Hi, I'd like us to add a small five-axis benchtop robot arm to the catalogue. The buyers are schools and small labs. They teach on it in the morning and move sample plates between instruments in the afternoon. I expect about 150 a year. It will list at around €15,000, so we need to build it for about €6,500.

It has to reach at least 500 mm from its centre to the tool flange and sweep at least 300°, because the instruments stand around it. Payload is 1 kg including the gripper, with the weight up to 100 mm in front of the flange, and it must take 30 N down on the flange in fast moves. The waist, shoulder and elbow should do at least 180°/s. I want it to come back to the same spot within 0.1 mm. One person has to lift it on to the bench, so keep it under 25 kg, with a body no wider than 400 mm. Students will be close to it: it mustn't drop when the stop button cuts the power, and a 12 mm probe mustn't touch any moving drive part. It works indoors, in the dry. Ship it with some harmless dummy tool so that a class can start without a gripper.

It must run from our existing controller: five DC servo channels at 25 V, 3 A (9 A peak), a 24 V brake output, and five 5 V encoder inputs with index. The controller's cables end in a 16-pin shell 17 power plug and a 41-pin shell 20 feedback plug. Our bench plates have four M8 holes on 117 x 133 mm and two 6 mm dowels 154 mm apart, 20 mm behind the middle. The tool side is ISO 9409-1-31.5-4-M5. Grippers need 24 V, four signals and a 4 mm air tube, with no cable or hose hanging outside the arm. Processes and suppliers are up to you.

The designer's answer:

I start with reach and weight. Two equal links of 254 mm and 50.8 mm from the pitch axis to the flange give 558.8 mm. 254 mm is also exactly 40 pitches of 6.35 mm roller chain, which becomes useful below.

**Keeping the motors off the arm**

The controller's 3 A at 25 V suits a brushed servo of about 0.17 N m. With its strain wave set and brake, one such drive weighs 1.5 kg (0.72 + 0.33 + 0.27 + 0.19). The obvious layout puts a drive at each joint. I estimate 3.2 kg for the upper arm, 1.7 kg for the forearm and 0.5 kg for wrist and tool, which makes about 17.5 N m at the shoulder with the arm level and loaded. A drive on the elbow adds 1.5 x 9.81 x 0.254 = 3.7 N m, so the shoulder would have to hold about 21 N m continuously.

I put all five motors at or below the shoulder instead and carry their motion outward by chain. The elbow's drive then holds the forearm from the turret, not from the upper arm. The shoulder's drive sees only the weight of forearm, wrist and load (1.7 + 0.5 + 1 = 3.2 kg) at the elbow, 3.2 x 9.81 x 0.254 = 8.0 N m, and about 2 N m from the upper arm itself: 10.1 N m. An 80 to 1 reducer gives 0.17 x 80 x 0.7 = 9.5 N m, which is too little. 100 to 1 gives 11.9 N m. Waist and elbow keep 80 to 1; the elbow needs at most 5.9 N m, and a weight further out loads the pitch drive instead. All three joints turn at 210°/s, at 2800 rpm of the motor, or 3500 at the shoulder.

The 30 N case needs 30 x 0.254 + 7.6 = 15.2 N m at the shoulder, against a 35 N m peak, and at most 12 N m at the elbow, against 28.

The cost aim decides the hardware here. One motor, one adapter and one reducer size serve three axes. I buy the reducers as component sets and make their housings, rather than buying housed units.

**Fitting five motors into 400 mm**

The waist motor stands upright in the base. The shoulder and elbow drives lie on the shoulder axis, one in each can, 329 mm over both ends. Putting the 118 mm long wrist gearmotors outboard of them would make the body about 565 mm wide, so they lie behind the cans, under a guard 342 mm wide.

The elbow chain runs over two 28-tooth sprockets of 28.4 mm pitch radius. At peak torque it pulls 28 / 0.0284 = 990 N. I allow 1080 N on a duplex chain; a single row carries about half, so duplex it is. From the shoulder on, the wrist trains are single chains over 20-tooth wheels, and 4.5 N m at 20.3 mm pulls only 222 N. The left train tilts the wrist. The right one turns a cross shaft, and a 36 to 18 tooth bevel pair turns the tool. A 1.7 N m gearmotor through 14 to 20 teeth gives about 2.1 N m at the pitch axis, where 1 kg 100 mm in front of the flange asks for 9.81 x 0.151 = 1.5 N m.

**Structure and how it is made**

Each link is a pair of 6.35 mm plates in 6061 with milled spacers between them. A closed tube would be stiff, but shafts, idlers and chains would have to go in through holes; with plates I stack them on one side and close the other. The upper arm is 90.7 mm over its plates and runs in a 95 mm fork.

Base and turret are A356 sand castings, since 150 a year carries patterns but not dies, and iron would weigh 2.7 times as much. Sand needs generous walls, about 8 mm round the turret's cable pod, and machined seats wherever a bearing or a drive's housing goes. A bolted crossed roller bearing, 35 x 95 x 15, carries the turret by itself. Shafts, sprockets and the hubs on the shoulder axis are turned in C45. Panels, hoods and cable guides are printed in PA12, which needs no tools. The guard is the one large skin, so its two ABS halves get a simple aluminium mould. The cans are spun, and the other covers are laser-cut sheet.

For repeatability, both elbow sprockets, the bevel gear and the roll sprocket are bonded over their keys. Encoders of 1000 lines on the motors resolve 2π x 559 / 320,000 = 0.011 mm at full reach.

**Stops, brakes and homing**

Shoulder and elbow have 0.5 N m spring brakes on the motor shafts, which hold 50 and 40 N m at the joints. The wrist gearmotors have their own. The waist has none, as gravity doesn't turn it.

Encoder signals take 30 of the 41 feedback contacts, and after supply, screens and gripper only two are spare. That leaves no room for home switches on five axes. Each axis creeps on to a mechanical stop and takes its zero from the next index pulse. Waist and shoulder stops have polyurethane buffers for a full-speed hit. Those of elbow and wrist are pins in arc slots, meant for homing and a stall.

**Cables that turn with the waist**

The waist turns ±175°, so a slip ring isn't needed. Motor leads and air tube roll in one loop round the bearing housing, encoder and gripper leads in the other, with bend radii of 30 to 39 mm. A printed carrier follows at half the waist's speed and keeps the lanes apart. Gripper lead and air tube then run inside the arm to two ports on the forearm, held clear of the chains.

**Assembly and service**

The base is built first, with the looms clipped in, then the turret goes over them. The wrist is closed into the forearm, the forearm into the upper arm, and the arm, still without its panels, drops into the fork. The drives go in from each side, then chains, board and covers. Turnbuckles tension the long chains; slotted motor brackets tension the short ones. To change a shoulder or elbow motor, take off the guard half and the can and undo four screws, with the arm resting on the bench, because the brake comes off too. Elbow shaft and left forearm plate, arm hub and right upper plate, and the turret with its two stop shoes are reamed together for their dowels and must be replaced together.

**Check against the brief**

- Reach 500 mm: met, 558.8 mm. Sweep 300°: met, 350°.
- 1 kg payload: met on ratings at elbow and pitch; to be tested at the shoulder, where the margin is thin, 11.9 N m against 10.1, and rests on estimated masses.
- 30 N on the flange: held at rest within peak torque; what arm and rotors take besides to accelerate in fast moves has to be worked out. The same 30 N at 100 mm in front of it would need slightly more than the pitch drive's peak of 4.5 N m; a 13-tooth motor sprocket would raise that to 4.8.
- 180°/s: 210°/s by ratio; to be tested at the shoulder under load, at 3500 rpm.
- 0.1 mm: to be tested. The bevel pair's 0.03 mm of backlash is 0.2° of roll, so a plate's corner will wander more than the flange's centre. From 30 mm off the roll axis this alone exceeds 0.1 mm, so the pair needs a split gear, sprung against backlash.
- 25 kg: met, at a planned 19.1 kg; my sum by links is nearer 21. Width 400 mm: met, 342 mm.
- No drop at a stop: met at shoulder and elbow; the wrist's bought brakes are to be tested. The waist coasts, by an estimated 15°, which is 2π x 559 x 15 / 360 = 146 mm at the flange and can hit a student. Before release the arm needs a screen round the sweep, with a door that works the stop. Running with the door open takes an enabling switch, held by whoever is inside, that bridges the door, and a controller that then keeps the tool to 250 mm/s, the usual limit for teaching a robot; whether ours can has to be checked, and until then the arm runs only with the door shut.
- 12 mm probe: missed. With the arm stretched out there are winding ways to the motor sprockets and to the forearm's straight chain runs. Before release, printed covers must enclose both; their clearance to turnbuckles, gripper lead and motor brackets has to be worked out, and the probe tried in every pose. The model still lacks these covers, as well as the screen with its door and enabling switch.
- Bench: met, holes for M8 on 117 x 133 mm and for 6 mm dowels 154 mm apart, 20 mm behind the middle. Flange: met, four M5 on 31.5 mm. Air: met, a 4 mm tube. Controller and gripper supply: both receptacles match in shell and contact count; the contact assignment, and whether the controller gives 1 A at 24 V each for brakes and gripper, have to be checked. Cables inside: met as far as the forearm's ports, missed beyond them, where a gripper's own lead and tube pass the wrist outside. Taking them inside needs a hollow roll spindle and a heavier wrist, for which the shoulder has little to spare: may they stay outside there?
- Dummy tool: met, a beech peg in a printed clamp, held by two screws.
- €6,500: not costed; the parts list has to be priced at 150 a year before release. Shared drives, component reducers, stock chain and printed panels serve it.

Other weak spots: the elbow chain has only 9% in hand at peak torque, before pretension, so the elbow's current limit must come down from 9 A. The waist buffer takes an estimated 11.6 J against 10.8 J at full speed, too close for an estimate: it needs a longer stroke, and a longer buffer too, as this one nearly fills its slot by the end of its stroke. A full-speed run into an elbow or wrist stop may do damage, so these stops still need buffers sized for it. The covers have no gaskets, so this is a dry-bench machine.

design.py (build123d, millimetres) builds the pieces and their assembly, and ends with product, the parts list, where each made piece names the folder of its shop programs. Its other words: bodies: what moves as one, the first standing still; joins: how the copies of a body hold; joints: a tree, each at 0 in the pose drawn; couples: gears, screws, belts and cables; cables: drawn only; order: each copy with the way it comes from, and how far; show: about six seconds of the product at work; stands: false if it is held, hung or bolted down; mounted: what a wall, door or bench holds; yearly: how many are made in a year; spec: the ratings, loads, sizes and flows of such a product; drives: what moves each axis; tools: tool points with their payload; tolerances: datums, sizes and fits that matter, by piece. Part 1 of 5:

FILE: design.py
"""Five-axis benchtop arm with all motors at or below the shoulder and chain drives to elbow and wrist."""

import functools
import math
from bisect import bisect
from itertools import accumulate

from build123d import *


# ---------------------------------------------------------------- axes and pose
SHOULDER_Z = 254  # bench to shoulder axis
LINK = 254  # upper arm and forearm alike: 40 chain pitches
FLANGE_REACH = 50.8  # pitch axis to the face of the tool flange
UPPER_ANGLE, FORE_ANGLE, HAND_ANGLE = 114, -12, 0  # the links above level
WAIST_ANGLE, ROLL_ANGLE = -2, 3  # the turret against the base, and the tool against the wrist
FOLD = UPPER_ANGLE - FORE_ANGLE
WAIST_RANGE, FOLD_RANGE, PITCH_RANGE, ROLL_RANGE = 175, 130, 110, 180

# ---------------------------------------------------------------- fits and threads
SLIP, PILOT, DECK_SLIP = 0.03, 0.01, 0.15  # a pilot is so much under its bore: less where it centres a reducer (H7/g6), more in the deck and under the turret
TIGHT, SNUG = 0.02, 0.01  # interference of a pressed pin, and of a bearing's ring in a turned seat with a shoulder
SHAFT_FIT, BOND = 0.02, 0.03  # a shaft is so much under what slides on to it; play of a ring that is bonded into a routed plate
ARM_FLOAT, SHIM_T = 0.25, 0.5  # the left output bearing slides so far each way, so that the fork never pinches the arm; shims are picked at assembly
LEAD_IN, EDGE_BREAK = 0.4, 0.3  # chamfer at the mouth of every milled seat, and on the edges of base, side plates and long covers that a hand meets
PITCH = {2.5: 0.45, 3: 0.5, 4: 0.7, 5: 0.8, 12: 1}
CLEAR = {2.5: 2.9, 3: 3.4, 4: 4.5, 5: 5.5, 8: 9}
RUN_OUT = 3  # pitches of core hole under a blind thread
BASE_PLATE_THREAD, DECK_THREAD, CHEEK_THREAD, SPLINE_THREAD, ADAPTER_THREAD, CROSS_THREAD, HUB_THREAD, RIM_THREAD = 9.5, 8.6, 9.5, 8, 9, 11, 12, 11  # depths of the blind threads
CAN_THREAD, EDGE_THREAD, HEAD_THREAD, SPACER_THREAD, CAP_THREAD, SPINDLE_THREAD, RETAINER_THREAD = 6, 7, 7.5, 11, 8.5, 10, 5.5
SUNK_HEAD = 2.24  # ISO 10642 head, in screw diameters
BEARING_6800, BEARING_6802, BEARING_6902 = (10, 19, 5), (15, 24, 5), (15, 28, 7)  # bore, outside, width
BEARING_6808, BEARING_6812 = (40, 52, 7), (60, 78, 10)
INNER_RING = {BEARING_6800: 12.9, BEARING_6802: 17.9, BEARING_6902: 19.2, BEARING_6808: 44.2, BEARING_6812: 66.3}
RING_T, RING_GROOVE = 1, 1.1  # snap rings: thickness, and width of the groove
DOWEL_D, INSERT_D, SCREW_FOOT, SCREW_BOSS_D = 4, 4, 3.3, 9  # dowels that carry torque; in printed pieces the hole for an insert, and the floor and boss under an M3 head

# ---------------------------------------------------------------- base
COLUMN_R, WAIST_Z, WAIST_GAP = 74, 88, 0.5
FOOT_OUTLINE = [(0, -103), (75, -92), (88, 0), (95, 93), (0, 113)]  # front, corner, side, corner, rear
FOOT_CORNER_R, FOOT_EDGE_R, FOOT_DRAFT = 18, 4, 8
FOOT_TOP, FOOT_SLOPE, FOOT_BLEND_R = 41, 24, 5  # height at the column, degrees of fall outward, blend
BENCH_HOLES = [(x, y) for x in (-58.5, 58.5) for y in (-66.5, 66.5)]  # for M8 cap screws
BENCH_SINK_D, BENCH_SINK_Z = 14.5, 25
BENCH_DOWELS, BENCH_DOWEL_D, BENCH_DOWEL_DEPTH = [(-77, 20), (77, 20)], 6, 10
BLOCK_HALF, BLOCK_Y, BLOCK_TOP, BLOCK_FALL, BLOCK_R, BLOCK_EDGE_R, BLOCK_BLEND_R = 46, 114, 86, 13, 14, 7, 3  # rear block
BASE_ROOM_R, BLOCK_ROOM_HALF, BLOCK_WALL, BLOCK_ROOM_TOP = 62, 38, 7, 66
DECK_UNDER, DECK_Z, DECK_BORE, DECK_SEAT_D = 65, 76.5, 107, 127
LIP_R, LIP_H = 72, 3  # step that keeps dust out of the waist
STOP_R, STOP_PIN_D, STOP_PIN_L, STOP_PIN_IN, STOP_GROOVE_W = 67.7, 5, 24, 19, 6  # waist stop
DOG_T, DOG_WINGS, DOG_H, DOG_NOSE, DOG_NECK, DOG_STROKE = 5, 72, 14.1, 6, 12, 11.5  # the pin meets a dog that slides between two buffers in a slot of the turret's skirt
BUFFER_L, BUFFER_W, BUFFER_T, BUFFER_NIP, DOG_SLOT = 41, 4.4, 14, 0.2, (6.2, 14.4)  # the slot's width, and its height over the keepers
KEEPER_T, KEEPER_H, KEEPER_SCREWS = 5, 6, (22, 42)  # two keepers are the slot's floor; their screws, in degrees from the rear
PLATE_RECESS, BASE_PLATE_T, BASE_PLATE_R, BASE_PLATE_HALF, BASE_PLATE_Y = 5, 2, 71, 47, 110
BASE_PLATE_SCREWS = [(side * x, y) for side in (-1, 1) for x, y in ((34, -57), (64, 18), (42.5, 100))]
SOCKET_FLANGE, POWER_AT, POWER_D, POWER_SCREWS = 36.5, (20, 29), 27.5, 28.6  # CPC shell 17 receptacle: x and z, hole, square of its screws
FEEDBACK_AT, FEEDBACK_D, FEEDBACK_SCREWS, FEEDBACK_RECESS = (-19, 29), 33.5, 29.4, (40, 4)  # MIL-DTL-26482 shell 20 receptacle, fitted from inside; the recess takes its plug's ring
FEEDBACK_BARREL, FEEDBACK_T, FEEDBACK_BACK, FEEDBACK_CONTACTS, TAIL_D, TAIL_HOLE = (31.7, 14), 3.2, (28.6, 10), [(22, 20), (15, 14), (7.6, 6), (0, 1)], 0.7, 0.9  # its 41 contacts stand in plain circles
PAD_SIZE, AIR_INLET, EARTH_POINT = (82, 64), (11, 55.5), (33, 55.5)
LUG_T, LUG_KNEE, LUG_BEND, LUG_ANGLE = 0.8, 6.5, 55, 30  # the earth lug's tongue is bent so far off the wall, and points so far above level
BOARD_SIZE, BOARD_UP, BOARD_R, BOARD_T, BOARD_GAP = (36, 56), 5, 2, 1.6, 1.5  # it stands on the feedback receptacle's tails, its middle so far above them
BOARD_PLUGS = {"shoulder": (8, 28), "roll": (-8, 28), "elbow": (8, 19.5), "pitch": (-8, 19.5), "waist": (-10, -18.5), "gripper": (2.5, -18.5), "24 V": (12.5, -18.5)}

# ---------------------------------------------------------------- drive of axes 1 to 3: z = 0 is the circular spline's seat, +z the motor's side
SPLINE_D, SPLINE_W, SPLINE_PCD, SPLINE_N, SPLINE_HOLE = 70, 7.5, 62, 12, 3.5  # strain wave set, size 20
CUP_PD, CUP_Z, CUP_BOSS, CUP_BOSS_T, CUP_BORE, CUP_PCD, CUP_N, CUP_ROOM = 50.8, -21.3, 32, 4.3, 16, 24, 8, 54  # its boss takes 8 x M5
WAVE_HUB_D, WAVE_TOP, WAVE_RATIOS = 20.9, 12.2, (80, 100, 80)  # waist, shoulder, elbow
JOINT_Z, MOTOR_Z = 3.5, 16  # the adapter's two faces
ADAPTER_D, ADAPTER_WEB_Z, DRIVE_PCD, SEAL_D, SEAL_DEPTH = 103.2, 11.3, 90, 74.2, 1.15
MOTOR_D, MOTOR_L, MOTOR_PILOT, MOTOR_PCD, MOTOR_SHAFT, MOTOR_TAIL = 76, 41, 25, 42, 9, 6
BRAKE_D, BRAKE_L, BRAKE_PCD, ENCODER_D, ENCODER_L, ENCODER_FOOT, ENCODER_EAR = 46, 25, 40, 30, 9, 1.5, 7
CLAMP_T, HUB_FLOOR, HUB_PAD_D = 5.5, 4, 33
CLAMP_SPIGOT = CUP_BOSS_T + HUB_FLOOR + 2

# ---------------------------------------------------------------- waist
WAIST_SEAT_Z = DECK_Z + JOINT_Z
CROSS_D, CROSS_OD, CROSS_W, CROSS_PITCH, CROSS_PCI, CROSS_PCO, CROSS_SINK = 35, 95, 15, 66, 45, 83, 4.4  # crossed roller bearing
CROSS_Z, DECK_PCD, HOUSING_FOOT, HOUSING_D = 125, 116, 6.5, 99
HUB_D, HUB_ROOM, HUB_UNDER, HUB_Z, HUB_TOP, HUB_PCD, HUB_PILOT = 99, 76, 143, 149, 185, 87, 3.5  # a cup, which carries the turret on its rim: outside, inside, underside, floor, rim
HUB_SCREW_Z, HUB_SCREW_ANGLE, HUB_SINK_D, HUB_DOWEL_L, HUB_DOWEL_IN = 191.5, 18, 10, 10, 6  # one screw stands at the rear, and two under each plate of the upper arm
WAIST_CLOCK = -45  # the drive is turned so that its screws and sockets stand clear of the harness
NOTCH_R, NOTCH_ANGLE, NOTCH_CORNER_R = 50, 22, 4.5  # the harness passes the deck and the housing's foot here
LEAD_D, SERVO_LEAD_D = 4, 4.5  # the gripper's lead and the air tube; each motor's and each encoder's lead
LOOP_LANES, LOOP_TOP, LOOP_REACH = (52.8, 59.5), 165, 135  # radii of the rolling loops' two lanes, their top, and degrees from the rear to their turn
CLIP_ANGLE, CLIP_FLAT, CLIP_Z, FLAT_Z = 36, 44, (92.2, 165), (112.5, 153)  # a P-clip holds each end of each loop: degrees from the rear, its flat, its height, and where the flat ends; on the housing, then on the hub
CLIP_D, CLIP_W, CLIP_T, CLIP_LINER, CLIP_BEND, CLIP_SCREW, CLIP_END, CLIP_WRAP = 11, (12, 14.4), 0.8, 1.5, 1.5, 13.5, 18.5, 289  # bundle, width of band and rubber, band, rubber, bend, screw and legs' end, degrees of rubber
BUNDLE_R, FAN_ANGLE = 3.7, 74  # five leads stand in a ring 11.9 across, and squeeze the clip's rubber by 0.45; by this angle they have fanned out into the lanes
CARRIER_R, CARRIER_Z, CARRIER_WALL, CARRIER_LIP_R, CARRIER_PLAY = (50, 55.4, 62), (102.5, 127.5), 2, 42, 0.4  # inside, step between the lanes, outside; foot of its noses and of its ring
DIVIDER_T, DIVIDER_END, NOSE_BACK = 1.5, 176, 2  # between the lanes at each turn; the leads are laid in between its two ends; degrees by which a nose stands behind its turn

# ---------------------------------------------------------------- turret, cans, guard
TURRET_Z = WAIST_Z + WAIST_GAP
BEADS, BEAD_R, BEAD_CREST, BEAD_BLEND_R = (92.3, 119), 3.3, 77, 1
FORK_HALF, FORK_FLOOR, FORK_EDGE, FORK_BLEND_R = 47.5, 200, 55, 5
SCALLOP_Z, SCALLOP_KNEE, SCALLOP_R, FLOOR_CREST = 169, (56.5, 193.5), 20, 10  # where it runs out on the column; the floor falls gently from its crest to the knee, and rolls over there
TURRET_WALL, ROOF_R = 8, (53, 31)  # the flat of the roof, which has the hub's seat
SKIRT_D, SKIRT_CORED_D, SKIRT_TOP = 125, 121, 172  # milled smooth where the harness rolls
POD_HALF, POD_Y, POD_Z, POD_R, POD_EDGE_R = 39, 112, 130, 34, 9
POD_PORT, POD_PORT_SIZE, RISER_AT, BUSH_D = (80, 186), (26, 12), (25, 61), 8  # cable ways out of the pod's sides and roof, which pass the plugs
CHAIN_HOOD_Y, CHAIN_HOOD_R, CHAIN_HOOD_HALF, CHAIN_HOOD_FOOT, CHAIN_HOOD_SCREW = (55.5, 66), (22.5, 25), 31.5, 4, (9, 61.5)  # over the motor chains
CHAIN_HOOD_FIN, CHAIN_HOOD_BROW = (112, 4, 13), (3.5, 6)  # on its roof, shuts the gap under the guard: wide, thick, high; its brow leans back from the arm
NOSE_X, NOSE_Z, NOSE_R, NOSE_ANGLE = (32, 38), (228, 248), 20, 68  # its sides lead the cables up and bend them toward the arm
LEAD_LANE, GROOVE_MOUTH, GROOVE_WALL = 35, 3.2, 2  # a lead snaps into its groove, which grips it
CHEEK_RIM, CHEEK_BOSS_R, CHEEK_CLEAR_D = 2.5, 50.5, 105
CAN_R, CAN_T, CAN_MOUTH, CAN_END, CAN_CHAMFER, CAN_BEND = 53.3, 1.5, 51.2, 164.5, 4.5, 3
CAN_NOTCH_GAP, CAN_NOTCH_OVER = 1.2, 1.2  # mouth and notch clear the sand casting by more than it strays; the notch runs a little past the can's middle
CAN_SCREW_ANGLE, CAN_SCREW_Z, CAN_SLOT_END, CAN_SLOT_W = 15, 10, 136, 16  # under the can
GUARD_ROWS = [(0, -59, 137.5, 175, 305, (2.7, 3.3), 240), (60, -57, 136, 179, 303, (2.7, 3.3), 240), (120, -52, 134, 184, 300, (2.7, 3.2), 241), (171, -44, 130, 188, 295, (2.7, 3.1), 242)]
GUARD_WALL, GUARD_EDGE_R, GUARD_GAP, GUARD_LIP_END = 2.5, 12, 1, 153
GUARD_SEAM, GUARD_DRAFT = 0.2, 0.8  # two halves, which leave their moulds along the shoulder axis
GUARD_SHUT, GUARD_INNER_R = 3, GUARD_WALL / 2  # lean of the edges along which cavity and core shut on each other; radius of the inside corners
GUARD_MOUTH = [(-19, 205), (21, 240), (21, 302), (-12, 302), (-29, 210)]  # y, z at the outer end; its lowest side trims the lip's top, by 3 at the column
GUARD_HORNS = [(200.2, 215, [(145, 29), (145, 5), (167, 5), (167, 11)]), (283, 292.5, [(145, 45), (145, 36), (152, 36)])]  # cut off, so that the crescent's wall ends in a land: from and to in z, and x, y
GUARD_LIP = [(-26, 207.5), (-42, 192.5)]  # the bevel under the can: y, z
GUARD_HOLLOW = [(149, 9, 251, 54, 44), (172, 20, 248, 64, 46)]  # crescent in each end: x, centre y and z, half width and height
GUARD_SCREWS, GUARD_SCREW_Z, GUARD_TAB = (7, 21), 178, 29
STAY_X, STAY_W, STAY_DRAFT, STAY_ACCESS_D, RIVET_NUT_HOLE, RIVET_NUT_HT = 153, 16, 0.6, 9, 6, 1  # the guard's outer end is screwed under the can

# ---------------------------------------------------------------- links: x along the link, y toward the inside of the fold, z along the joint axes
PLATE_T, SHEET_T = 6.35, 1  # 1/4 in plate
UPPER_IN, UPPER_R = 39, (50.8, 38)
UPPER_OUT = UPPER_IN + PLATE_T
FORE_OUT, FORE_R = 38.5, (36, 26.8)
FORE_IN = FORE_OUT - PLATE_T
FRONT_COVER, FRONT_SCREWS = (34, 166), [42 + 30 * k for k in range(5)]  # along the edge, from the shoulder's tangent
REAR_COVER, REAR_SCREWS = (58, 240), [66 + 42 * k for k in range(5)]
TOP_SCREWS, UNDER_SCREWS, UNDER_START = (4, 125, 239), (96, 153, 228), 80
WRIST_SLOT, WRIST_SLOT_L, WRIST_SLOT_R = 29, 37, 8
ELBOW_SEAM, ELBOW_WRAP, ELBOW_SCREWS, ELBOW_SLOT, ELBOW_SLOT_FROM = 0.5, 105, (12, 95), 39, 14  # degrees round the back of the elbow
HOOD_R, HOOD_HALF, HOOD_START, HOOD_SEAM = (17.5, 32.6, 34.2), (17.1, 18.3), 167, 0.4  # two halves shut in the upper arm's chains at the elbow: round the hubs, inside, outside
HOOD_FOOT, HOOD_SCREWS, HOOD_TAB = (192, 234), (202, 228), (152, 167, 4, 1.8)  # the rear half's foot; the front half's tab: from, to, thick, and floor under the screws
HOOD_GUSSET = [(167, 32.6), (195, 32.6), (195, 34.2), (172, 37)]  # ties the tab to the roof, clear of the folded forearm's cover
HOOD_RIB, HOOD_RIB_W = [(167, 26), (180, 26), (205, 33), (167, 33)], 7  # inside each cheek, over the wrist chains
SHIELD_START, SHIELD_BACK, SHIELD_HALF, SHIELD_WALL, SHIELD_FOOT, SHIELD_SCREWS = 192, 36, (17.5, 19.5), 2, (88, 7), (65, 82)  # shuts them in behind the shoulder
LINER_Z, LINER_DRUM, LINER_R, LINER_WALL, LINER_END, LINER_BACK, LINER_SCREWS = (30, 31.2), (27.5, 29), 46.3, 2, 93, (48, 34), [(6, 38), (85, -27)]  # parts the leads from the chains
GUIDE_R, GUIDE_IN, GUIDE_END, GUIDE_GROOVE, GUIDE_LANE, GUIDE_SCREWS = (23, 25, 26.5), (19, 20.2), 120, (10, 70), 23.5, (45, 108)  # cases round the forearm's chains, which hold the leads
FINGER_END, FINGER_R, FINGER_HALF, FINGER_BASE, FINGER_SCREW = 238, 28.5, (14.8, 17), 3, 11  # guard behind the wrist's slot
UPPER_WINDOWS, FORE_WINDOWS, WINDOW_R = [(112, 148, 52), (170, 222, 44)], [(142, 180, 34)], 8  # under the panels: from, to, width
SHROUD_R, SHROUD_WRAP, SHROUD_END, SHROUD_SLOT, SHROUD_SLOT_FROM = 46.5, 103, 108, 10, 56  # the slots end 10 degrees short of the motor chains when the arm is level
STRIP_START, STRIP_T, STRIP_SCREW = 17, 3, 14
UPPER_SPACERS, SPACER_T, SPACER_DEPTH, SPACER_SCREWS, SPACER_LEG = (100, 158), 10, 78, (13, 62), 19  # the second leaves no finger a way past the elbow's hoods
SPACER_WINDOW, SPACER_WINDOW_W, SPACER_RUNG, SPACER_BUSHES, BUSH_LANE = (4, 14, 32), (16, 38), 48, (45, 31), 33.5  # depths from the front face, and places across the arm
FORE_SPACERS, FORE_SPACER_W, FORE_SPACER_SCREW, FORE_SPACER_HOLE = (128, 211), 24, 7, 14
PANEL_T, PANEL_WALL, PANEL_EDGE_R, PANEL_SCREWS, PANEL_SINK_D = 10, 2, 1.5, (101, 233), 6.5
PANEL_FOOT, PANEL_FACET = [(64.5, 55), (57, 2), (78, -55)], (14, 1.2)  # lower edge; width and fall of the rear facet
FORE_PANEL_T, FORE_PANEL_R, FORE_PANEL_SCREWS, FORE_PANEL_FLOOR = 5.5, 2, (92, 228), 1.2
PORT_X, PORT_RING_D, PORT_RING_H, PORT_MOUTH_D, PORT_D, PORT_THREAD = 191, 27, 2, 20, 15.5, 12
SCOOP = [(5, -42, 2.6), (78, -31, 2.6), (127, -21, 2), (175, -8, 0.9), (205, 8, 0.1)]  # along the forearm: its crease, and its depth at the lower edge

# ---------------------------------------------------------------- stops of axes 2 to 5: a pin in an arc slot
STOP_PLAY, STOP_SLOT_DEPTH, STOP_FLOOR = 0.3, 4.5, 0.6  # round the pin, and under its tip
SHOULDER_SLOT_R, SHOULDER_SLOT_DEPTH, SHOULDER_SLOT_CORNER, SHOULDER_STOP_ANGLE = (32, 48.5), 5, 3.2, 45  # here a shoe on each cheek runs in the slot, and a pad lies in each end of it
SHOE_SWEEP, SHOE_T, PAD_R, PAD_SWEEP, PAD_T = 32, 6, (33, 47.5), 24, 6
SHOULDER_PIN, SHOULDER_PIN_ANGLE, SHOULDER_STOP_R, SHOE_SINK = (5, 20), 10, 44.5, (7.5, 7)  # two dowels and a screw between them hold each shoe
ELBOW_PIN, ELBOW_STOP_R, ELBOW_STOP_ANGLE, SLEEVE_BORE, SLEEVE_D, SLEEVE_L = (8, 14), 27, 90, 7.8, 12, 4  # one on each side, in a polyurethane sleeve
PITCH_PIN, PITCH_STOP_R = (4, 16), 13.5
ROLL_PIN, ROLL_STOP_R, ROLL_SLOT_DEPTH = (3, 10), 13, 3

# ---------------------------------------------------------------- chains (ANSI 25, ISO 04C) and shafts
CHAIN_P, ROLLER_D, SEAT_D, SEAT_ANGLE, TOOTH_W = 6.35, 3.3, 3.4, 130, 2.8
ELBOW_TEETH, WRIST_TEETH, MOTOR_TEETH, MOTOR_LINKS = 28, 20, 14, 46
INNER_LANE, OUTER_LANE, ELBOW_ROWS = 12, 25, (-3.2, 3.2)  # wrist chains from the arm's middle; the duplex elbow chain runs in the middle
SHAFT_D, STACK_IN, STACK_OUT, SHAFT_KEY = 15, 11.5, 25.5, (5, 20, 3)  # idler bearings from .. to; key width, length, depth in the shaft
SMALL_KEY, SPINDLE_KEY, BRAKE_KEY = (3, 8, 1.8), (3, 6, 1.8), (2, 8, 1.2)
CHAIN_IN, CHAIN_OUT, CHAIN_H, CHAIN_PIN = 3.1, 4.8, 6, (2.3, 7.9)  # between and over the inner plates; plate height; pin
CLEVIS_W, PIN_HEAD, PIN_END, E_CLIP = 6.4, (3.4, 0.5), 0.6, (1.5, 4, 0.4)  # over a turnbuckle's ears; its pin's head, and end beyond the groove; DIN 6799 clip: groove, outside, thick
WRIST_BUCKLE, ELBOW_BUCKLE = (5, 2), (7, 5)  # pitches: a turnbuckle's length, and how far past the run's middle it stands, so that it meets no sprocket between the stops
BUCKLE_SIZES = {3: (5.5, 1.8, 13, 5, 5), 5: (8, 2.7, 20, 6, 6)}  # by thread: across flats, lock nut, sleeve, clevis from its pin, and take-up
ELBOW_FLANGE_D, ELBOW_FLANGE_T, ELBOW_PCD, SHAFT_HEAD_IN = 33, 4.5, 25, 33
ARM_HUB_D, ARM_FLANGE_D, ARM_FLANGE_T, ARM_PCD, ARM_BOSS_D, ARM_BOSS_Z, JOURNAL_Z = 34, 54, 6, 46, 32, 27.5, 26.8  # steel hub in the right upper plate
BRACKET_T, BRACKET_X, BRACKET_HALF, BRACKET_TOE, BRACKET_SCREW = 4, 37, 24, 2, (11, 12)
GEARMOTOR_D, GEARMOTOR_PILOT, GEARMOTOR_PCD, GEARMOTOR_SHAFT, GEARMOTOR_SHAFT_L = 42, 25, 35, 10, 22
GEARMOTOR_STACK = (34, 56, 16, 12)  # gearhead, motor, brake, encoder
MOTOR_SET_Z, SET_SCREW_L = -5, 4  # key and set screw, from the sprocket's teeth

# ---------------------------------------------------------------- wrist and tool
BARREL_R, BARREL_HALF, NOSE_HALF, NOSE_BLEND_R = 27.6, 14, 15, 6.5
GEAR_ROOM_D, GEAR_ROOM_Z, BOSS_R, BOSS_Z, BOSS_PCD, CAP_D, CAP_T, CAP_PCD = 38, -11.5, 18, 20, 26, 52, 3, 45
CROSS_SHAFT_D, LEFT_SEAT_Z, GEAR_FACE_Z, GEAR_HUB_Z = 10, -13.5, 6.5, 15
BEVEL_M, BEVEL_TEETH, BEVEL_FACE, BEVEL_PLAY, PINION_BORE, PINION_HUB, PINION_PIN = 1, (36, 18), 6, 0.03, 6, 23, 21
SPINDLE_SEAT, SPINDLE_BORE, SPINDLE_COLLAR, PINION_ROOM_X = 24, 21.5, 17.5, 12
SPINDLE_GAP, SPINDLE_SHIM, RETAINER_T, RETAINER_NIP, RETAINER_SCREWS = 1.5, (18, 0.3), 2, 0.2, (23.6, 22)  # between its bearings; the shim that sets the pinion; the plate that clamps the outer rings, which stand so far proud of the nose
FLANGE_D, FLANGE_BACK, FLANGE_PCD, FLANGE_RECESS, FLANGE_RECESS_DEPTH, FLANGE_DOWEL, FLANGE_DOWEL_DEPTH, FLANGE_THREAD = 40, 38, 31.5, 20, 7.5, 5, 6.5, 8.8  # ISO 9409-1-31.5-4-M5
END_WASHER_D, END_WASHER_T = 16, 3  # leaves 4.5 of the recess to a tool's spigot
TOOL_W, TOOL_H, TOOL_EDGE_R, TOOL_SCREWS = 50, 60, 3.5, 27.5
TOOL_HALF, TOOL_GAP = 14.1, 0.8  # the halves stand apart by more than print and wood stray, so that they grip the peg
PEG_D, PEG_L, PEG_UP, PEG_EDGE_R = 18, 152, 60, 2.5

SEAT_X = UPPER_OUT + HUB_FLOOR - CUP_Z  # the circular splines' seats, from the arm's middle
CHEEK_SEAT_X, CHEEK_X = 51, 65  # inner face of the right output bearing, and face for the drive housing
OUTPUT_SHIM = (73, 77.8)  # under that bearing's outer ring, so that the drive housing clamps it and the arm has no end float
CHEEK_SEAT = {1: CHEEK_X - CHEEK_SEAT_X + SHIM_T, -1: CHEEK_X - CHEEK_SEAT_X + 2 * ARM_FLOAT}  # depth, right and left
SPINDLE_END = SPINDLE_SEAT + 2 * BEARING_6802[2] + SPINDLE_GAP
NOSE_END = SPINDLE_END - RETAINER_NIP
TOP, BOTTOM = (Align.CENTER, Align.CENTER, Align.MAX), (Align.CENTER, Align.CENTER, Align.MIN)


# ================================================================ helpers
def polar(r, degrees):
    return (r * math.cos(math.radians(degrees)), r * math.sin(math.radians(degrees)))


def circle_of(pcd, count, start=0):
    return [polar(pcd / 2, start + 360 * k / count) for k in range(count)]


def dowelled_circle(pcd, start=0):
    """Six places for screws, and two opposite ones for dowels."""
    spots = circle_of(pcd, 8, start)
    return [spot for k, spot in enumerate(spots) if k % 4], spots[::4]


def square_of(w, h, centre=(0, 0)):
    return [(centre[0] + x * w / 2, centre[1] + y * h / 2) for x, y in ((1, 1), (-1, 1), (-1, -1), (1, -1))]


def on_top(spots, z):
    """Places on a face that looks up."""
    return [Location((x, y, z)) for x, y in spots]


def on_bottom(spots, z):
    """Places on a face that looks down."""
    return [Location((x, y, z), (180, 0, 0)) for x, y in spots]


def facing(at, way):
    """A place on a face that looks along way."""
    return Plane(at, z_dir=way).location


def hole(d, depth):
    Cylinder(d / 2, depth, align=TOP, mode=Mode.SUBTRACT)


def tapped(d, depth):
    """A blind thread, with its core hole."""
    hole(d, depth)
    hole(d - PITCH[d], depth + RUN_OUT * PITCH[d])


def seat(d, depth):
    """A bore with its lead-in."""
    hole(d, depth)
    Cone(d / 2, d / 2 + LEAD_IN, LEAD_IN, align=TOP, mode=Mode.SUBTRACT)


def countersunk(d, depth):
    hole(CLEAR[d], depth)
    Cone(d / 2, SUNK_HEAD * d / 2, (SUNK_HEAD - 1) * d / 2, align=TOP, mode=Mode.SUBTRACT)


def screw_boss(depth):
    """In a printed piece, with the M3 head sunk in it."""
    Cylinder(SCREW_BOSS_D / 2, depth, align=TOP)
    hole(CLEAR[3], depth)
    hole(6, depth - SCREW_FOOT)


def chamfered(points):
    """A profile of (diameter, z), with a chamfer at each corner that has a third number."""
    out = []
    for k, (d, z, *size) in enumerate(points):
        for near in (points[k - 1], points[(k + 1) % len(points)]) if size else ():
            step = size[0] / math.hypot((near[0] - d) / 2, near[1] - z)
            out.append((d + (near[0] - d) * step, z + (near[1] - z) * step))
        if not size:
            out.append((d, z))
    return out


def half_section(points):
    """The sketch that a turned piece is revolved from: (diameter, z) up the outside and down the bore."""
    with BuildSketch(Plane.XZ) as sketch:
        with BuildLine():
            Polyline([(d / 2, z) for d, z in chamfered(points)], close=True)
        make_face()
    return sketch.sketch


def outline(points, plane=Plane.XY):
    with BuildSketch(plane) as sketch:
        with BuildLine():
            Polyline(points, close=True)
        make_face()
    return sketch.sketch


def taper(radii):
    """Degrees by which a link's edges close in toward its far end."""
    return math.degrees(math.asin((radii[0] - radii[1]) / LINK))


def edge_length(radii):
    return LINK * math.cos(math.radians(taper(radii)))


def link_outline(radii, grow=0, plane=Plane.XY):
    near, far = (polar(r + grow, 90 - taper(radii)) for r in radii)
    with BuildSketch(plane) as sketch:
        with BuildLine():
            Line(near, (LINK + far[0], far[1]))
            ThreePointArc((LINK + far[0], far[1]), (LINK + radii[1] + grow, 0), (LINK + far[0], -far[1]))
            Line((LINK + far[0], -far[1]), (near[0], -near[1]))
            ThreePointArc((near[0], -near[1]), (-radii[0] - grow, 0), near)
        make_face()
    return sketch.sketch


def on_edge(radii, side, along=0, z=0, lift=0):
    """A place on a link's inner (1) or outer (-1) edge: x runs along the edge, z points out of it."""
    normal = Vector(polar(1, side * (90 - taper(radii))))
    way = Vector(polar(1, -side * taper(radii)))
    return Plane(normal * (radii[0] + lift) + way * along + Vector(0, 0, z), x_dir=way, z_dir=normal).location


def by_edge(radii, side, along, lift=0):
    """The same as a point of the link's side view."""
    return tuple(on_edge(radii, side, along, 0, lift).position)[:2]


def on_end(x, r, degrees, z):
    """A place on a round end."""
    normal = Vector(polar(1, degrees))
    return facing(Vector(x, 0, z) + normal * r, normal)


def sector(r0, r1, start, end, plane=Plane.XY, centre=(0, 0), corner=0):
    """Part of a ring: the section of a rolled sheet, or with round corners a slot."""
    at = lambda r, a: Vector(centre) + Vector(polar(r, a))
    with BuildSketch(plane) as sketch:
        with BuildLine():
            for r in (r0, r1):
                ThreePointArc(at(r, start), at(r, (start + end) / 2), at(r, end))
            for a in (start, end):
                Line(at(r0, a), at(r1, a))
        make_face()
        if corner:
            fillet(vertices(), corner)
    return sketch.sketch


def superellipse(x, y0, y1, z0, z1, above, below, mid):
    """The guard's outline across x: y0 to y1 wide at height mid, z0 to z1 high."""
    y, half, edges = (y0 + y1) / 2, (y1 - y0) / 2, []
    for high, power in ((z1 - mid, above), (z0 - mid, below)):
        turns = [k * math.pi / 400 for k in range(401)]
        rise = [abs(math.sin(t)) ** (2 / power) if 0 < k < 400 else 0 for k, t in enumerate(turns)]
        fine = [Vector(x, y + half * math.copysign(abs(math.cos(t)) ** (2 / power), math.cos(t)), mid + high * r) for t, r in zip(turns, rise)]
        run = [0, *accumulate((b - a).length for a, b in zip(fine, fine[1:]))]
        spots = [(bisect(run, s := run[-1] * k / 12) - 1, s) for k in range(1, 12)]
        points = [fine[0], *(fine[i] + (fine[i + 1] - fine[i]) * ((s - run[i]) / (run[i + 1] - run[i])) for i, s in spots), fine[-1]]
        ways = [Vector(0, 0, way * high).normalized() * (run[-1] / 12) for way in (1, -1)]
        edges.append(Edge.make_spline(points, ways, parameters=list(range(13)), scale=False))
    return Wire(edges)


def guard_skin(wall=0):
    """The smooth body of the guard's right half; with wall, the room inside it."""
    rows = [(*r[:5], *r[5], r[6]) for r in GUARD_ROWS]
    end, r = rows[-1][0] - wall, GUARD_EDGE_R - wall
    stations = [(-1 - wall + (end - r + 1 + wall) * k / 14, 0) for k in range(15)]
    stations += [(end - r + r * math.sin(math.radians(a)), r - r * math.cos(math.radians(a))) for a in (22, 42, 60, 76, 88)]
    wires = []
    for x, inset in stations:
        weights = [math.prod((x - b[0]) / (a[0] - b[0]) for b in rows if b is not a) for a in rows]
        _, y0, y1, z0, z1, *rest = (sum(w * row[i] for w, row in zip(weights, rows)) for i in range(8))
        wires.append(superellipse(x, y0 + inset + wall, y1 - inset - wall, z0 + inset + wall, z1 - inset - wall, *rest))
    return Solid.make_loft(wires)


# ================================================================ base
def on_rear(spots, y=BLOCK_Y):
    return [Plane((x, y, z), x_dir=(1, 0, 0), z_dir=(0, 1, 0)).location for x, z in spots]


POWER_HOLES, FEEDBACK_HOLES = square_of(POWER_SCREWS, POWER_SCREWS, POWER_AT), square_of(FEEDBACK_SCREWS, FEEDBACK_SCREWS, FEEDBACK_AT)
DECK_HOLES = circle_of(DECK_PCD, 6)
STOP_PIN_AT = (0, -STOP_R)


def base_skin():
    """The base from outside, before it is cored out."""
    front, corner, side, rear_corner, rear = FOOT_OUTLINE
    top, reach = WAIST_Z + LIP_H, 140
    with BuildPart() as block:
        with BuildSketch():
            with Locations((0, 50)):
                Rectangle(2 * BLOCK_HALF + 2, 100, align=(Align.CENTER, Align.MIN))
        extrude(amount=BLOCK_TOP + 10, taper=1.5)
        with BuildSketch(Plane.YZ):
            brow = (BLOCK_Y - 2, BLOCK_TOP - (BLOCK_Y - 60) * math.tan(math.radians(BLOCK_FALL)))
            Polygon((40, 0), (BLOCK_Y - 0.5, 0), brow, (60, BLOCK_TOP), (40, BLOCK_TOP), align=None)
            fillet(vertices().sort_by_distance(brow)[0], BLOCK_R)
        extrude(amount=BLOCK_HALF + 5, both=True, mode=Mode.INTERSECT)
        fillet([e for e in block.edges() if abs(e.center().X) > BLOCK_HALF - 5 and e.center().Y > 61 and e.center().Z > 1], BLOCK_EDGE_R)
        with BuildSketch(Plane.XZ.offset(-BLOCK_Y)):  # the connectors' pad
            Trapezoid(*PAD_SIZE, 88.5, align=(Align.CENTER, Align.MIN))
        extrude(amount=BLOCK_WALL)
    with BuildPart() as skin:
        with BuildSketch():
            with BuildLine():
                ThreePointArc((-corner[0], corner[1]), front, corner)
                ThreePointArc(corner, side, rear_corner)
                ThreePointArc(rear_corner, rear, (-rear_corner[0], rear_corner[1]))
                ThreePointArc((-rear_corner[0], rear_corner[1]), (-side[0], side[1]), (-corner[0], corner[1]))
            make_face()
            fillet(vertices(), FOOT_CORNER_R)
        extrude(amount=top, taper=FOOT_DRAFT)
        with BuildSketch(Plane.XZ):
            rim = FOOT_TOP - (reach - COLUMN_R) * math.tan(math.radians(FOOT_SLOPE))
            Polygon((0, 0), (reach, 0), (reach, rim), (COLUMN_R + 1, FOOT_TOP), (COLUMN_R, top), (0, top), align=None)
            fillet(vertices().filter_by_position(Axis.Y, FOOT_TOP - 1, FOOT_TOP + 1), FOOT_BLEND_R)
        revolve(axis=Axis.Z, mode=Mode.INTERSECT)
        fillet([e for e in skin.edges() if math.hypot(e.center().X, e.center().Y) > COLUMN_R + 8 and e.bounding_box().min.Z > 5 and e.geom_type != GeomType.LINE], FOOT_EDGE_R)
        add(block.part)
        fillet(skin.edges(Select.NEW), BLOCK_BLEND_R)
    return skin.part


def harness_notch(outside, z):
    return sector(NOTCH_R, outside, 90 - NOTCH_ANGLE, 90 + NOTCH_ANGLE, Plane.XY.offset(z), corner=NOTCH_CORNER_R)


def feedback_recess():
    with BuildSketch(Plane(on_rear([FEEDBACK_AT])[0])) as recess:
        RectangleRounded(FEEDBACK_RECESS[0], FEEDBACK_RECESS[0], 4.2)
    return recess.sketch


def base_room(stock=0):
    """What the core leaves free in the base; with stock, as it is cast."""
    with BuildPart() as room:
        with BuildSketch(Plane.XZ):
            bore, top = DECK_SEAT_D / 2 - stock, WAIST_Z + LIP_H + stock
            Polygon((0, -stock), (BASE_ROOM_R + 1, -stock), (BASE_ROOM_R - 1, DECK_UNDER), (DECK_BORE / 2, DECK_UNDER), (DECK_BORE / 2, DECK_Z + stock), (bore, DECK_Z + stock), (bore, top), (0, top), align=None)
            fillet(vertices().filter_by_position(Axis.Y, DECK_UNDER - 1, DECK_UNDER + 1).sort_by(Axis.X)[-1], 4)
        revolve(axis=Axis.Z)
        with BuildSketch(Plane.YZ):
            Polygon((40, -stock), (BLOCK_Y - BLOCK_WALL, -stock), (BLOCK_Y - BLOCK_WALL, BLOCK_ROOM_TOP), (72, BLOCK_ROOM_TOP), (66, DECK_UNDER - 4), (40, DECK_UNDER - 4), align=None)
            fillet(vertices().group_by(Axis.X)[-1].sort_by(Axis.Y)[-1], 3)
        extrude(amount=BLOCK_ROOM_HALF, both=True)
        extrude(harness_notch(DECK_SEAT_D / 2 - 0.3, DECK_UNDER - 10), DECK_Z + stock - DECK_UNDER + 10, dir=(0, 0, 1))
    return room.part


def base_plate_outline(grow=0):
    with BuildSketch() as sketch:
        Circle(BASE_PLATE_R + grow)
        Rectangle(2 * (BASE_PLATE_HALF + grow), BASE_PLATE_Y + grow, align=(Align.CENTER, Align.MIN))
        fillet(vertices().filter_by_position(Axis.Y, 10, 200), 8.5 + grow)
    return sketch.sketch


def make_base():
    with BuildPart() as base:
        add(base_skin())
        add(base_room(), mode=Mode.SUBTRACT)
        top = WAIST_Z + LIP_H
        revolve(half_section([(2 * LIP_R, WAIST_Z), (160, WAIST_Z), (160, top), (2 * LIP_R, top)]), Axis.Z, mode=Mode.SUBTRACT)
        extrude(base_plate_outline(0.5), PLATE_RECESS, mode=Mode.SUBTRACT)
        with Locations(*on_top([(0, 0)], top)):
            seat(DECK_SEAT_D, 1)
        with Locations(*on_top(BENCH_HOLES, FOOT_TOP + 3)):
            hole(CLEAR[8], FOOT_TOP + 3)
            hole(BENCH_SINK_D, FOOT_TOP + 3 - BENCH_SINK_Z)
        with Locations(*on_top(DECK_HOLES, DECK_Z)):
            tapped(4, DECK_THREAD)
        with Locations(*on_top([STOP_PIN_AT], top)):
            hole(STOP_PIN_D - TIGHT, STOP_PIN_IN + 1)
        with Locations(*on_bottom(BENCH_DOWELS, 0)):
            hole(BENCH_DOWEL_D, BENCH_DOWEL_DEPTH)
        with Locations(*on_bottom(BASE_PLATE_SCREWS, PLATE_RECESS)):
            tapped(4, BASE_PLATE_THREAD)
        extrude(feedback_recess(), -FEEDBACK_RECESS[1], mode=Mode.SUBTRACT)
        for spots, d in (([POWER_AT], POWER_D), (POWER_HOLES, 3), ([FEEDBACK_AT], FEEDBACK_D), (FEEDBACK_HOLES, CLEAR[3]), ([AIR_INLET], PORT_THREAD), ([EARTH_POINT], 4)):
            with Locations(*on_rear(spots)):
                hole(d, BLOCK_WALL + 0.5)
    return base.part


# ================================================================ turret
def on_cheek(side, x, spots=((0, 0),)):
    """Places on the right (1) or left (-1) cheek, in the frame of its drive."""
    frame = Plane((side * x, 0, SHOULDER_Z), x_dir=(0, side, 0), z_dir=(side, 0, 0)).location
    return [frame * Location(spot) for spot in spots]


def centres(n1, n2, links):
    """Distance between two sprockets that a chain of so many pitches fits."""
    r1, r2, c = pitch_radius(n1), pitch_radius(n2), links * CHAIN_P / 3
    for _ in range(20):
        a = math.asin((r1 - r2) / c)
        c = (links - n1 * (0.5 + a / math.pi) - n2 * (0.5 - a / math.pi)) * CHAIN_P / 2 / math.cos(a)
    return c


def pitch_radius(teeth):
    return CHAIN_P / 2 / math.sin(math.pi / teeth)


GEARMOTOR_Y = centres(WRIST_TEETH, MOTOR_TEETH, MOTOR_LINKS)
HUB_HOLES, HUB_DOWEL_AT = [polar(HUB_PCD / 2, a) for a in (90, 180 - HUB_SCREW_ANGLE, 180 + HUB_SCREW_ANGLE, -HUB_SCREW_ANGLE, HUB_SCREW_ANGLE)], (0, -HUB_PCD / 2)
HOUSING_HOLES, ADAPTER_HOLES = circle_of(DRIVE_PCD, 4), circle_of(DRIVE_PCD, 4, 45)
SHOE_SCREW_AT, SHOE_PINS = (SHOULDER_STOP_R, 0), [polar(SHOULDER_STOP_R, side * SHOULDER_PIN_ANGLE) for side in (1, -1)]
BRACKET_HOLES = square_of(2 * BRACKET_SCREW[0], 2 * BRACKET_SCREW[1], (0, GEARMOTOR_Y))
GUARD_HOLES = [(side * x, GUARD_SCREW_Z) for side in (1, -1) for x in GUARD_SCREWS]
CHAIN_HOOD_HOLES = [(side * CHAIN_HOOD_SCREW[0], CHAIN_HOOD_SCREW[1]) for side in (1, -1)]
STOP_GROOVE_Z = WAIST_Z + LIP_H + STOP_PIN_L - STOP_PIN_IN + 1
BUFFER_Z, KEEPER_R = STOP_GROOVE_Z + KEEPER_H, STOP_R + (DOG_SLOT[0] - KEEPER_T) / 2
WING_ANGLE, BUFFER_ANGLE, KEEPER_ANGLE = (math.degrees(along / STOP_R) for along in (DOG_WINGS / 2, DOG_WINGS / 2 + BUFFER_L - DOG_SLOT[0] / 2, DOG_NECK / 2 + DOG_STROKE))  # from the rear
BUFFER_SLOT = ((0, 0), STOP_R, 90 - BUFFER_ANGLE, 2 * BUFFER_ANGLE, DOG_SLOT[0])
KEEPER_HOLES = [on_end(0, COLUMN_R, 90 - side * a, STOP_GROOVE_Z + KEEPER_H / 2) for side in (1, -1) for a in KEEPER_SCREWS]


def on_shoe(side, x, spots=((0, 0),)):
    """Places on a cheek, in the frame of its stop shoe, which stands low at the rear."""
    return [on_cheek(side, x)[0] * Rot(0, 0, side * SHOULDER_STOP_ANGLE - 90) * Location(spot) for spot in spots]


def arc_slot(centre, r, start, sweep, width, z=0):
    with BuildSketch(Plane.XY.offset(z)) as sketch:
        SlotArc(CenterArc(centre, r, start, sweep, mode=Mode.PRIVATE), width)
    return sketch.sketch


def turret_skin():
    """The turret from outside, before its fork is cored out."""
    with BuildPart() as pod:
        with BuildSketch(Plane.XZ.offset(-40)):
            with Locations((0, POD_Z - 2)):
                Rectangle(2 * POD_HALF + 2, 100, align=(Align.CENTER, Align.MIN))
        extrude(amount=40 - POD_Y, taper=1.5)
        fillet(pod.edges().filter_by(Axis.X).group_by(Axis.Y)[-1].sort_by(Axis.Z)[0], POD_R)
        fillet([e for e in pod.edges() if abs(e.center().X) > POD_HALF - 5 and e.center().Y > 41 and e.center().Z < POD_Z + 90], POD_EDGE_R)
        split(bisect_by=Plane.XY.offset(FORK_FLOOR), keep=Keep.BOTTOM)
    with BuildPart() as skin:
        with BuildSketch(Plane.XZ):
            Polygon((0, TURRET_Z), (COLUMN_R, TURRET_Z), (COLUMN_R, SHOULDER_Z), (0, SHOULDER_Z), align=None)
            with Locations(*[(BEAD_CREST - BEAD_R, z) for z in BEADS]):
                Circle(BEAD_R)
            fillet(vertices().filter_by_position(Axis.X, COLUMN_R - 0.1, COLUMN_R + 0.1).filter_by_position(Axis.Y, BEADS[0], BEADS[1] + 2 * BEAD_R), BEAD_BLEND_R)
        revolve(axis=Axis.Z)
        side_view = [(-85, 80), (85, 80), (85, FORK_FLOOR), (FORK_EDGE, FORK_FLOOR), (FORK_EDGE, SHOULDER_Z - 1.5), (0, SHOULDER_Z), (-FORK_EDGE, SHOULDER_Z - 1.5),
                     (-FORK_EDGE, FORK_FLOOR + 6), (-85, SCALLOP_Z)]
        extrude(outline(side_view, Plane.YZ), 90, both=True, mode=Mode.INTERSECT)
        with Locations((0, 0, SHOULDER_Z)):
            Cylinder(CAN_R, 2 * (FORK_HALF + CHEEK_RIM), rotation=(0, 90, 0))
            Cylinder(CHEEK_BOSS_R, 2 * CHEEK_X, rotation=(0, 90, 0))
        add(pod.part)
    return skin.part

def turret_room():
    """What the lower core leaves free in the turret: skirt and pod."""
    roof, flat, (outer, inner) = FORK_FLOOR - TURRET_WALL, HUB_TOP - HUB_PILOT, ROOF_R
    with BuildPart() as room:
        with BuildSketch(Plane.XZ):
            Polygon((0, TURRET_Z), (SKIRT_CORED_D / 2, TURRET_Z), (SKIRT_CORED_D / 2, SKIRT_TOP + 2), (outer, flat), (inner + 2, flat), (inner, roof - 2), (0, roof), align=None)
            fillet([v for v in vertices() if v.X > 1 and v.Y > SKIRT_TOP], 3)
        revolve(axis=Axis.Z)
        with BuildSketch(Plane.YZ):
            floor, back = POD_Z + TURRET_WALL, POD_Y - TURRET_WALL
            Polygon((outer - 8, floor), (back, floor), (back, roof), (outer + 1, roof), (outer - 1, flat), (outer - 8, SKIRT_TOP), align=None)
            fillet(vertices().group_by(Axis.Y)[-1], 3)
            fillet(vertices().group_by(Axis.X)[-1].sort_by(Axis.Y)[0], POD_R - TURRET_WALL)
        extrude(amount=POD_HALF - TURRET_WALL - 1, both=True)
    return room.part


def fork_room():
    """What the upper core leaves free between the cheeks; its floor rolls over into the scallop."""
    knee, foot, top = Vector(-SCALLOP_KNEE[0], SCALLOP_KNEE[1]), Vector(-COLUMN_R, SCALLOP_Z), SHOULDER_Z + CAN_R + 1
    past = foot + (foot - knee) * 0.3
    with BuildPart() as room:
        with BuildSketch(Plane.YZ):
            Polygon(past, knee, (-FLOOR_CREST, FORK_FLOOR), (FORK_EDGE + 1, FORK_FLOOR), (FORK_EDGE + 1, top), (past.X, top), align=None)
            fillet(vertices().filter_by_position(Axis.X, foot.X, 0), SCALLOP_R)
        extrude(amount=FORK_HALF, both=True)
        fillet([e for e in room.edges() if abs(e.center().X) > FORK_HALF - 1 and e.center().Z < FORK_FLOOR + 1], FORK_BLEND_R)
    return room.part


def make_turret():
    with BuildPart() as turret:
        add(turret_skin())
        add([turret_room(), fork_room()], mode=Mode.SUBTRACT)
        with Locations(*on_bottom([(0, 0)], TURRET_Z)):
            seat(2 * (LIP_R + WAIST_GAP), LIP_H)
            hole(SKIRT_D, SKIRT_TOP - TURRET_Z)
            hole(HUB_D, HUB_TOP - TURRET_Z)
        with BuildSketch(Plane.XY.offset(TURRET_Z)):  # the stop pin's groove; at the rear it is deeper, for the dog and its buffers
            Circle(STOP_R + STOP_GROOVE_W / 2)
            Circle(STOP_R - STOP_GROOVE_W / 2, mode=Mode.SUBTRACT)
        extrude(amount=STOP_GROOVE_Z - TURRET_Z, mode=Mode.SUBTRACT)
        extrude(arc_slot(*BUFFER_SLOT, TURRET_Z), BUFFER_Z + DOG_SLOT[1] - TURRET_Z, dir=(0, 0, 1), mode=Mode.SUBTRACT)
        with Locations(*KEEPER_HOLES):
            countersunk(3, COLUMN_R - STOP_R)
        with Locations(*on_top(HUB_HOLES, FORK_FLOOR + FORK_BLEND_R)):
            hole(CLEAR[5], FORK_FLOOR + FORK_BLEND_R - HUB_TOP)
            hole(HUB_SINK_D, FORK_FLOOR + FORK_BLEND_R - HUB_SCREW_Z)
        with Locations(*on_bottom([HUB_DOWEL_AT], HUB_TOP)):
            hole(DOWEL_D + BOND, HUB_DOWEL_L - HUB_DOWEL_IN + 1)
        for side in (1, -1):
            with Locations(*on_cheek(side, COLUMN_R + 1)):
                hole(CHEEK_CLEAR_D, COLUMN_R + 1 - CHEEK_X)
            with Locations(*on_cheek(side, CHEEK_X)):
                seat(BEARING_6812[1], CHEEK_SEAT[side])
                hole(BEARING_6812[1] - 5, CHEEK_X - FORK_HALF)
            with Locations(*on_cheek(side, CHEEK_X, HOUSING_HOLES)):
                tapped(4, CHEEK_THREAD)
            with Locations(*on_shoe(side, CHEEK_X, SHOE_PINS)):
                hole(SHOULDER_PIN[0] - TIGHT, CHEEK_X - FORK_HALF)
            with Locations(*on_shoe(side, CHEEK_X, [SHOE_SCREW_AT])):
                hole(CLEAR[4], CHEEK_X - FORK_HALF)
                hole(*SHOE_SINK)
            with BuildSketch(Plane.YZ.offset(side * (POD_HALF + 1))):
                with Locations(POD_PORT):
                    SlotOverall(*POD_PORT_SIZE)
            extrude(amount=-side * (TURRET_WALL + 3), mode=Mode.SUBTRACT)
            with Locations((side * RISER_AT[0], RISER_AT[1], FORK_FLOOR)):
                hole(BUSH_D, TURRET_WALL + 3)
        with Locations(*on_top(BRACKET_HOLES, FORK_FLOOR)):
            hole(5, TURRET_WALL + 3)
        with Locations(*on_top(CHAIN_HOOD_HOLES, FORK_FLOOR), *on_rear(GUARD_HOLES, POD_Y)):
            hole(4, TURRET_WALL + 3)
    return turret.part


def dog_nose(plane=Plane.XY):
    """y = 0 is the underside of the wings; the nose hangs in the stop pin's way, and widens above it."""
    tip, pin_top = TURRET_Z + LIP_H - BUFFER_Z, STOP_GROOVE_Z - 0.5 - BUFFER_Z
    half = [(DOG_NOSE / 2, tip), (DOG_NOSE / 2, pin_top), (DOG_NECK / 2, pin_top + (DOG_NECK - DOG_NOSE) / 2), (DOG_NECK / 2, 1)]
    with BuildSketch(plane) as nose:
        Polygon(*half, *[(-x, y) for x, y in half[::-1]], align=None)
        fillet(vertices().group_by(Axis.Y)[1], 2)
    return nose.sketch


def make_waist_dog():
    """Rolled to its slot. Its wings lie on the keepers and under the slot's roof, and are so long that the pin's push, 16 below their middle, cannot cock it."""
    inside, outside = STOP_R - DOG_T / 2, STOP_R + DOG_T / 2
    with BuildPart() as dog:
        extrude(sector(inside, outside, 90 - WING_ANGLE, 90 + WING_ANGLE), DOG_H, dir=(0, 0, 1))
        extrude(dog_nose(Plane.XZ.offset(-STOP_R)), DOG_T, both=True)
        extrude(sector(inside, outside, 0, 180), DOG_H + 1, both=True, mode=Mode.INTERSECT)
    return dog.part


def waist_buffer_blank():
    round_end = BUFFER_ANGLE + math.degrees((DOG_SLOT[0] - BUFFER_W) / 2 / STOP_R)
    with BuildSketch() as blank:
        add(arc_slot((0, 0), STOP_R, 90 - round_end, round_end, BUFFER_W))
        add(sector(STOP_R - BUFFER_W, STOP_R + BUFFER_W, 90 - WING_ANGLE + math.degrees(BUFFER_NIP / STOP_R), 100), mode=Mode.SUBTRACT)
    return blank.sketch


def make_waist_buffer():
    """60 Shore D, shut in on all sides and only ever pushed; the two centre the dog. Over the dog's stroke one rises to 24 MPa, 1480 N or 100 N m, nearly fills its slot, and takes 11.6 J;
    arm, load and rotor bring 10.8 J at full speed. Beyond that the dog's neck meets a keeper."""
    with BuildPart() as buffer:
        extrude(waist_buffer_blank(), BUFFER_T)
    return buffer.part


KEEPER_THREADS = [on_end(0, KEEPER_R + KEEPER_T / 2, 90 - a, KEEPER_H / 2) for a in KEEPER_SCREWS]


def make_dog_keeper():
    """Rolled to the slot's outer wall, and screwed to it above the stop pin's track."""
    with BuildPart() as keeper:
        extrude(sector(KEEPER_R - KEEPER_T / 2, KEEPER_R + KEEPER_T / 2, 90 - BUFFER_ANGLE, 90 - KEEPER_ANGLE), KEEPER_H, dir=(0, 0, 1))
        with Locations(*KEEPER_THREADS):
            hole(3, KEEPER_T + 1)
    return keeper.part


def stop_shoe_blank():
    return sector(SHOULDER_SLOT_R[0] + 0.5, SHOULDER_SLOT_R[1] - 0.4, -SHOE_SWEEP / 2, SHOE_SWEEP / 2, corner=0.8)


def make_stop_shoe():
    """Rides into the fork in its plate's slot, and is then dowelled and screwed from outside to the cheek that it was reamed with."""
    with BuildPart() as shoe:
        extrude(stop_shoe_blank(), SHOE_T, dir=(0, 0, 1))
        with Locations(*on_top(SHOE_PINS, SHOE_T)):
            hole(SHOULDER_PIN[0] + SNUG, SHOE_T)
        with Locations(*on_top([SHOE_SCREW_AT], SHOE_T)):
            hole(4, SHOE_T)
    return shoe.part


NOSE_CENTRE = (RISER_AT[1] - NOSE_R, NOSE_Z[1])


def nose_band(width, x):
    """A lead's way up the chain hood's side and forward into the arm."""
    with BuildSketch(Plane.YZ.offset(x)) as band:
        add(sector(NOSE_R - width / 2, NOSE_R + width / 2, 0, NOSE_ANGLE, centre=NOSE_CENTRE))
        with Locations((RISER_AT[1], NOSE_Z[0])):
            Rectangle(width, NOSE_Z[1] - NOSE_Z[0], align=(Align.CENTER, Align.MIN))
    return band.sketch


def make_chain_hood():
    """Stands on a post between the motor chains and roofs them in; its sides hold the gripper's lead and the air tube outside the chains."""
    (front, back), (inside, outside) = CHAIN_HOOD_Y, CHAIN_HOOD_R
    top, on_floor = SHOULDER_Z + outside, (Align.CENTER, Align.MIN, Align.MIN)
    with BuildPart() as hood:
        with Locations((0, front, NOSE_Z[0])):
            Box(2 * NOSE_X[1], back - front, top - NOSE_Z[0], align=on_floor)
        extrude(nose_band(LEAD_D + 2 * GROOVE_WALL, 0), NOSE_X[1], both=True)
        with Locations((0, 0, SHOULDER_Z + inside)):
            Box(2 * NOSE_X[0], 2 * back, top - FORK_FLOOR, align=TOP, mode=Mode.SUBTRACT)
        for side in (1, -1):
            extrude(nose_band(LEAD_D, side * LEAD_LANE), LEAD_D / 2, both=True, mode=Mode.SUBTRACT)
            extrude(nose_band(GROOVE_MOUTH, side * NOSE_X[1]), LEAD_D / 2, both=True, mode=Mode.SUBTRACT)
        with Locations((0, front, FORK_FLOOR)):
            Box(2 * SHIELD_HALF[1], back - front, top - FORK_FLOOR, align=on_floor)
        (lean, fall), wall, floor, roof = CHAIN_HOOD_BROW, front + SHIELD_WALL, FORK_FLOOR + CHAIN_HOOD_FOOT, SHOULDER_Z + inside
        extrude(outline([(wall, floor), (back, floor), (back, roof), (wall + lean, roof), (wall, roof - fall)], Plane.YZ), SHIELD_HALF[0], both=True, mode=Mode.SUBTRACT)
        extrude(outline([(front, top - fall), (front + lean, top), (front, top)], Plane.YZ), NOSE_X[1], both=True, mode=Mode.SUBTRACT)
        with BuildSketch(Plane.YZ):
            add(sector(inside, outside, 0, 90, centre=(GEARMOTOR_Y, SHOULDER_Z)))
            with Locations((back, top)):
                Rectangle(GEARMOTOR_Y - back, outside - inside, align=(Align.MIN, Align.MAX))
        extrude(amount=CHAIN_HOOD_HALF, both=True)
        with Locations((0, GEARMOTOR_Y, top)):
            Box(*CHAIN_HOOD_FIN, align=(Align.CENTER, Align.MAX, Align.MIN))
        with Locations(*on_top(CHAIN_HOOD_HOLES, top)):
            hole(CLEAR[4], top - FORK_FLOOR)
        with Locations(*on_top(CHAIN_HOOD_HOLES + BRACKET_HOLES, top)):  # for the screws and their key
            hole(7.5, outside / 2)
    return hood.part


CAN_L = CAN_END - CAN_MOUTH
CAN_SCREWS = [on_end(0, CAN_R, -90 + side * CAN_SCREW_ANGLE, CAN_END - SEAT_X - CAN_SCREW_Z) for side in (1, -1)]
CAN_NUT, STAY_Z = on_end(0, CAN_R, -90, CAN_END - STAY_X), SHOULDER_Z - CAN_R - RIVET_NUT_HT - GUARD_WALL


def can_line(inset):
    """The can's wall, from the middle of its end to its mouth."""
    r, cut = CAN_R - inset, CAN_CHAMFER - inset * (2 - math.sqrt(2))
    with BuildLine() as line:
        FilletPolyline((0, inset), (r - cut, inset), (r, inset + cut), (r, CAN_L), radius=CAN_BEND + CAN_T - inset)
    return line.line


def make_motor_can():
    """z runs from the closed end to the mouth; the notch that clears the column is on the -y side."""
    with BuildPart() as can:
        with BuildSketch(Plane.XZ):
            with BuildLine():
                add([can_line(0), can_line(CAN_T)])
                Line((0, 0), (0, CAN_T))
                Line((CAN_R, CAN_L), (CAN_R - CAN_T, CAN_L))
            make_face()
        revolve(axis=Axis.Z)
        with Locations(facing((0, CAN_NOTCH_OVER, CAN_END), (0, 1, 0))):
            hole(2 * (COLUMN_R + CAN_NOTCH_GAP), CAN_R + 1)
        with Locations(*CAN_SCREWS):
            hole(CLEAR[3], 3)
        with Locations(CAN_NUT):
            hole(RIVET_NUT_HOLE, 3)
        with BuildSketch(Plane.XZ):  # the can slides over its cables
            with Locations((0, CAN_L)):
                SlotOverall(2 * (CAN_SLOT_END - CAN_MOUTH), CAN_SLOT_W, rotation=90)
        extrude(amount=CAN_R + 1, mode=Mode.SUBTRACT)
    return can.part
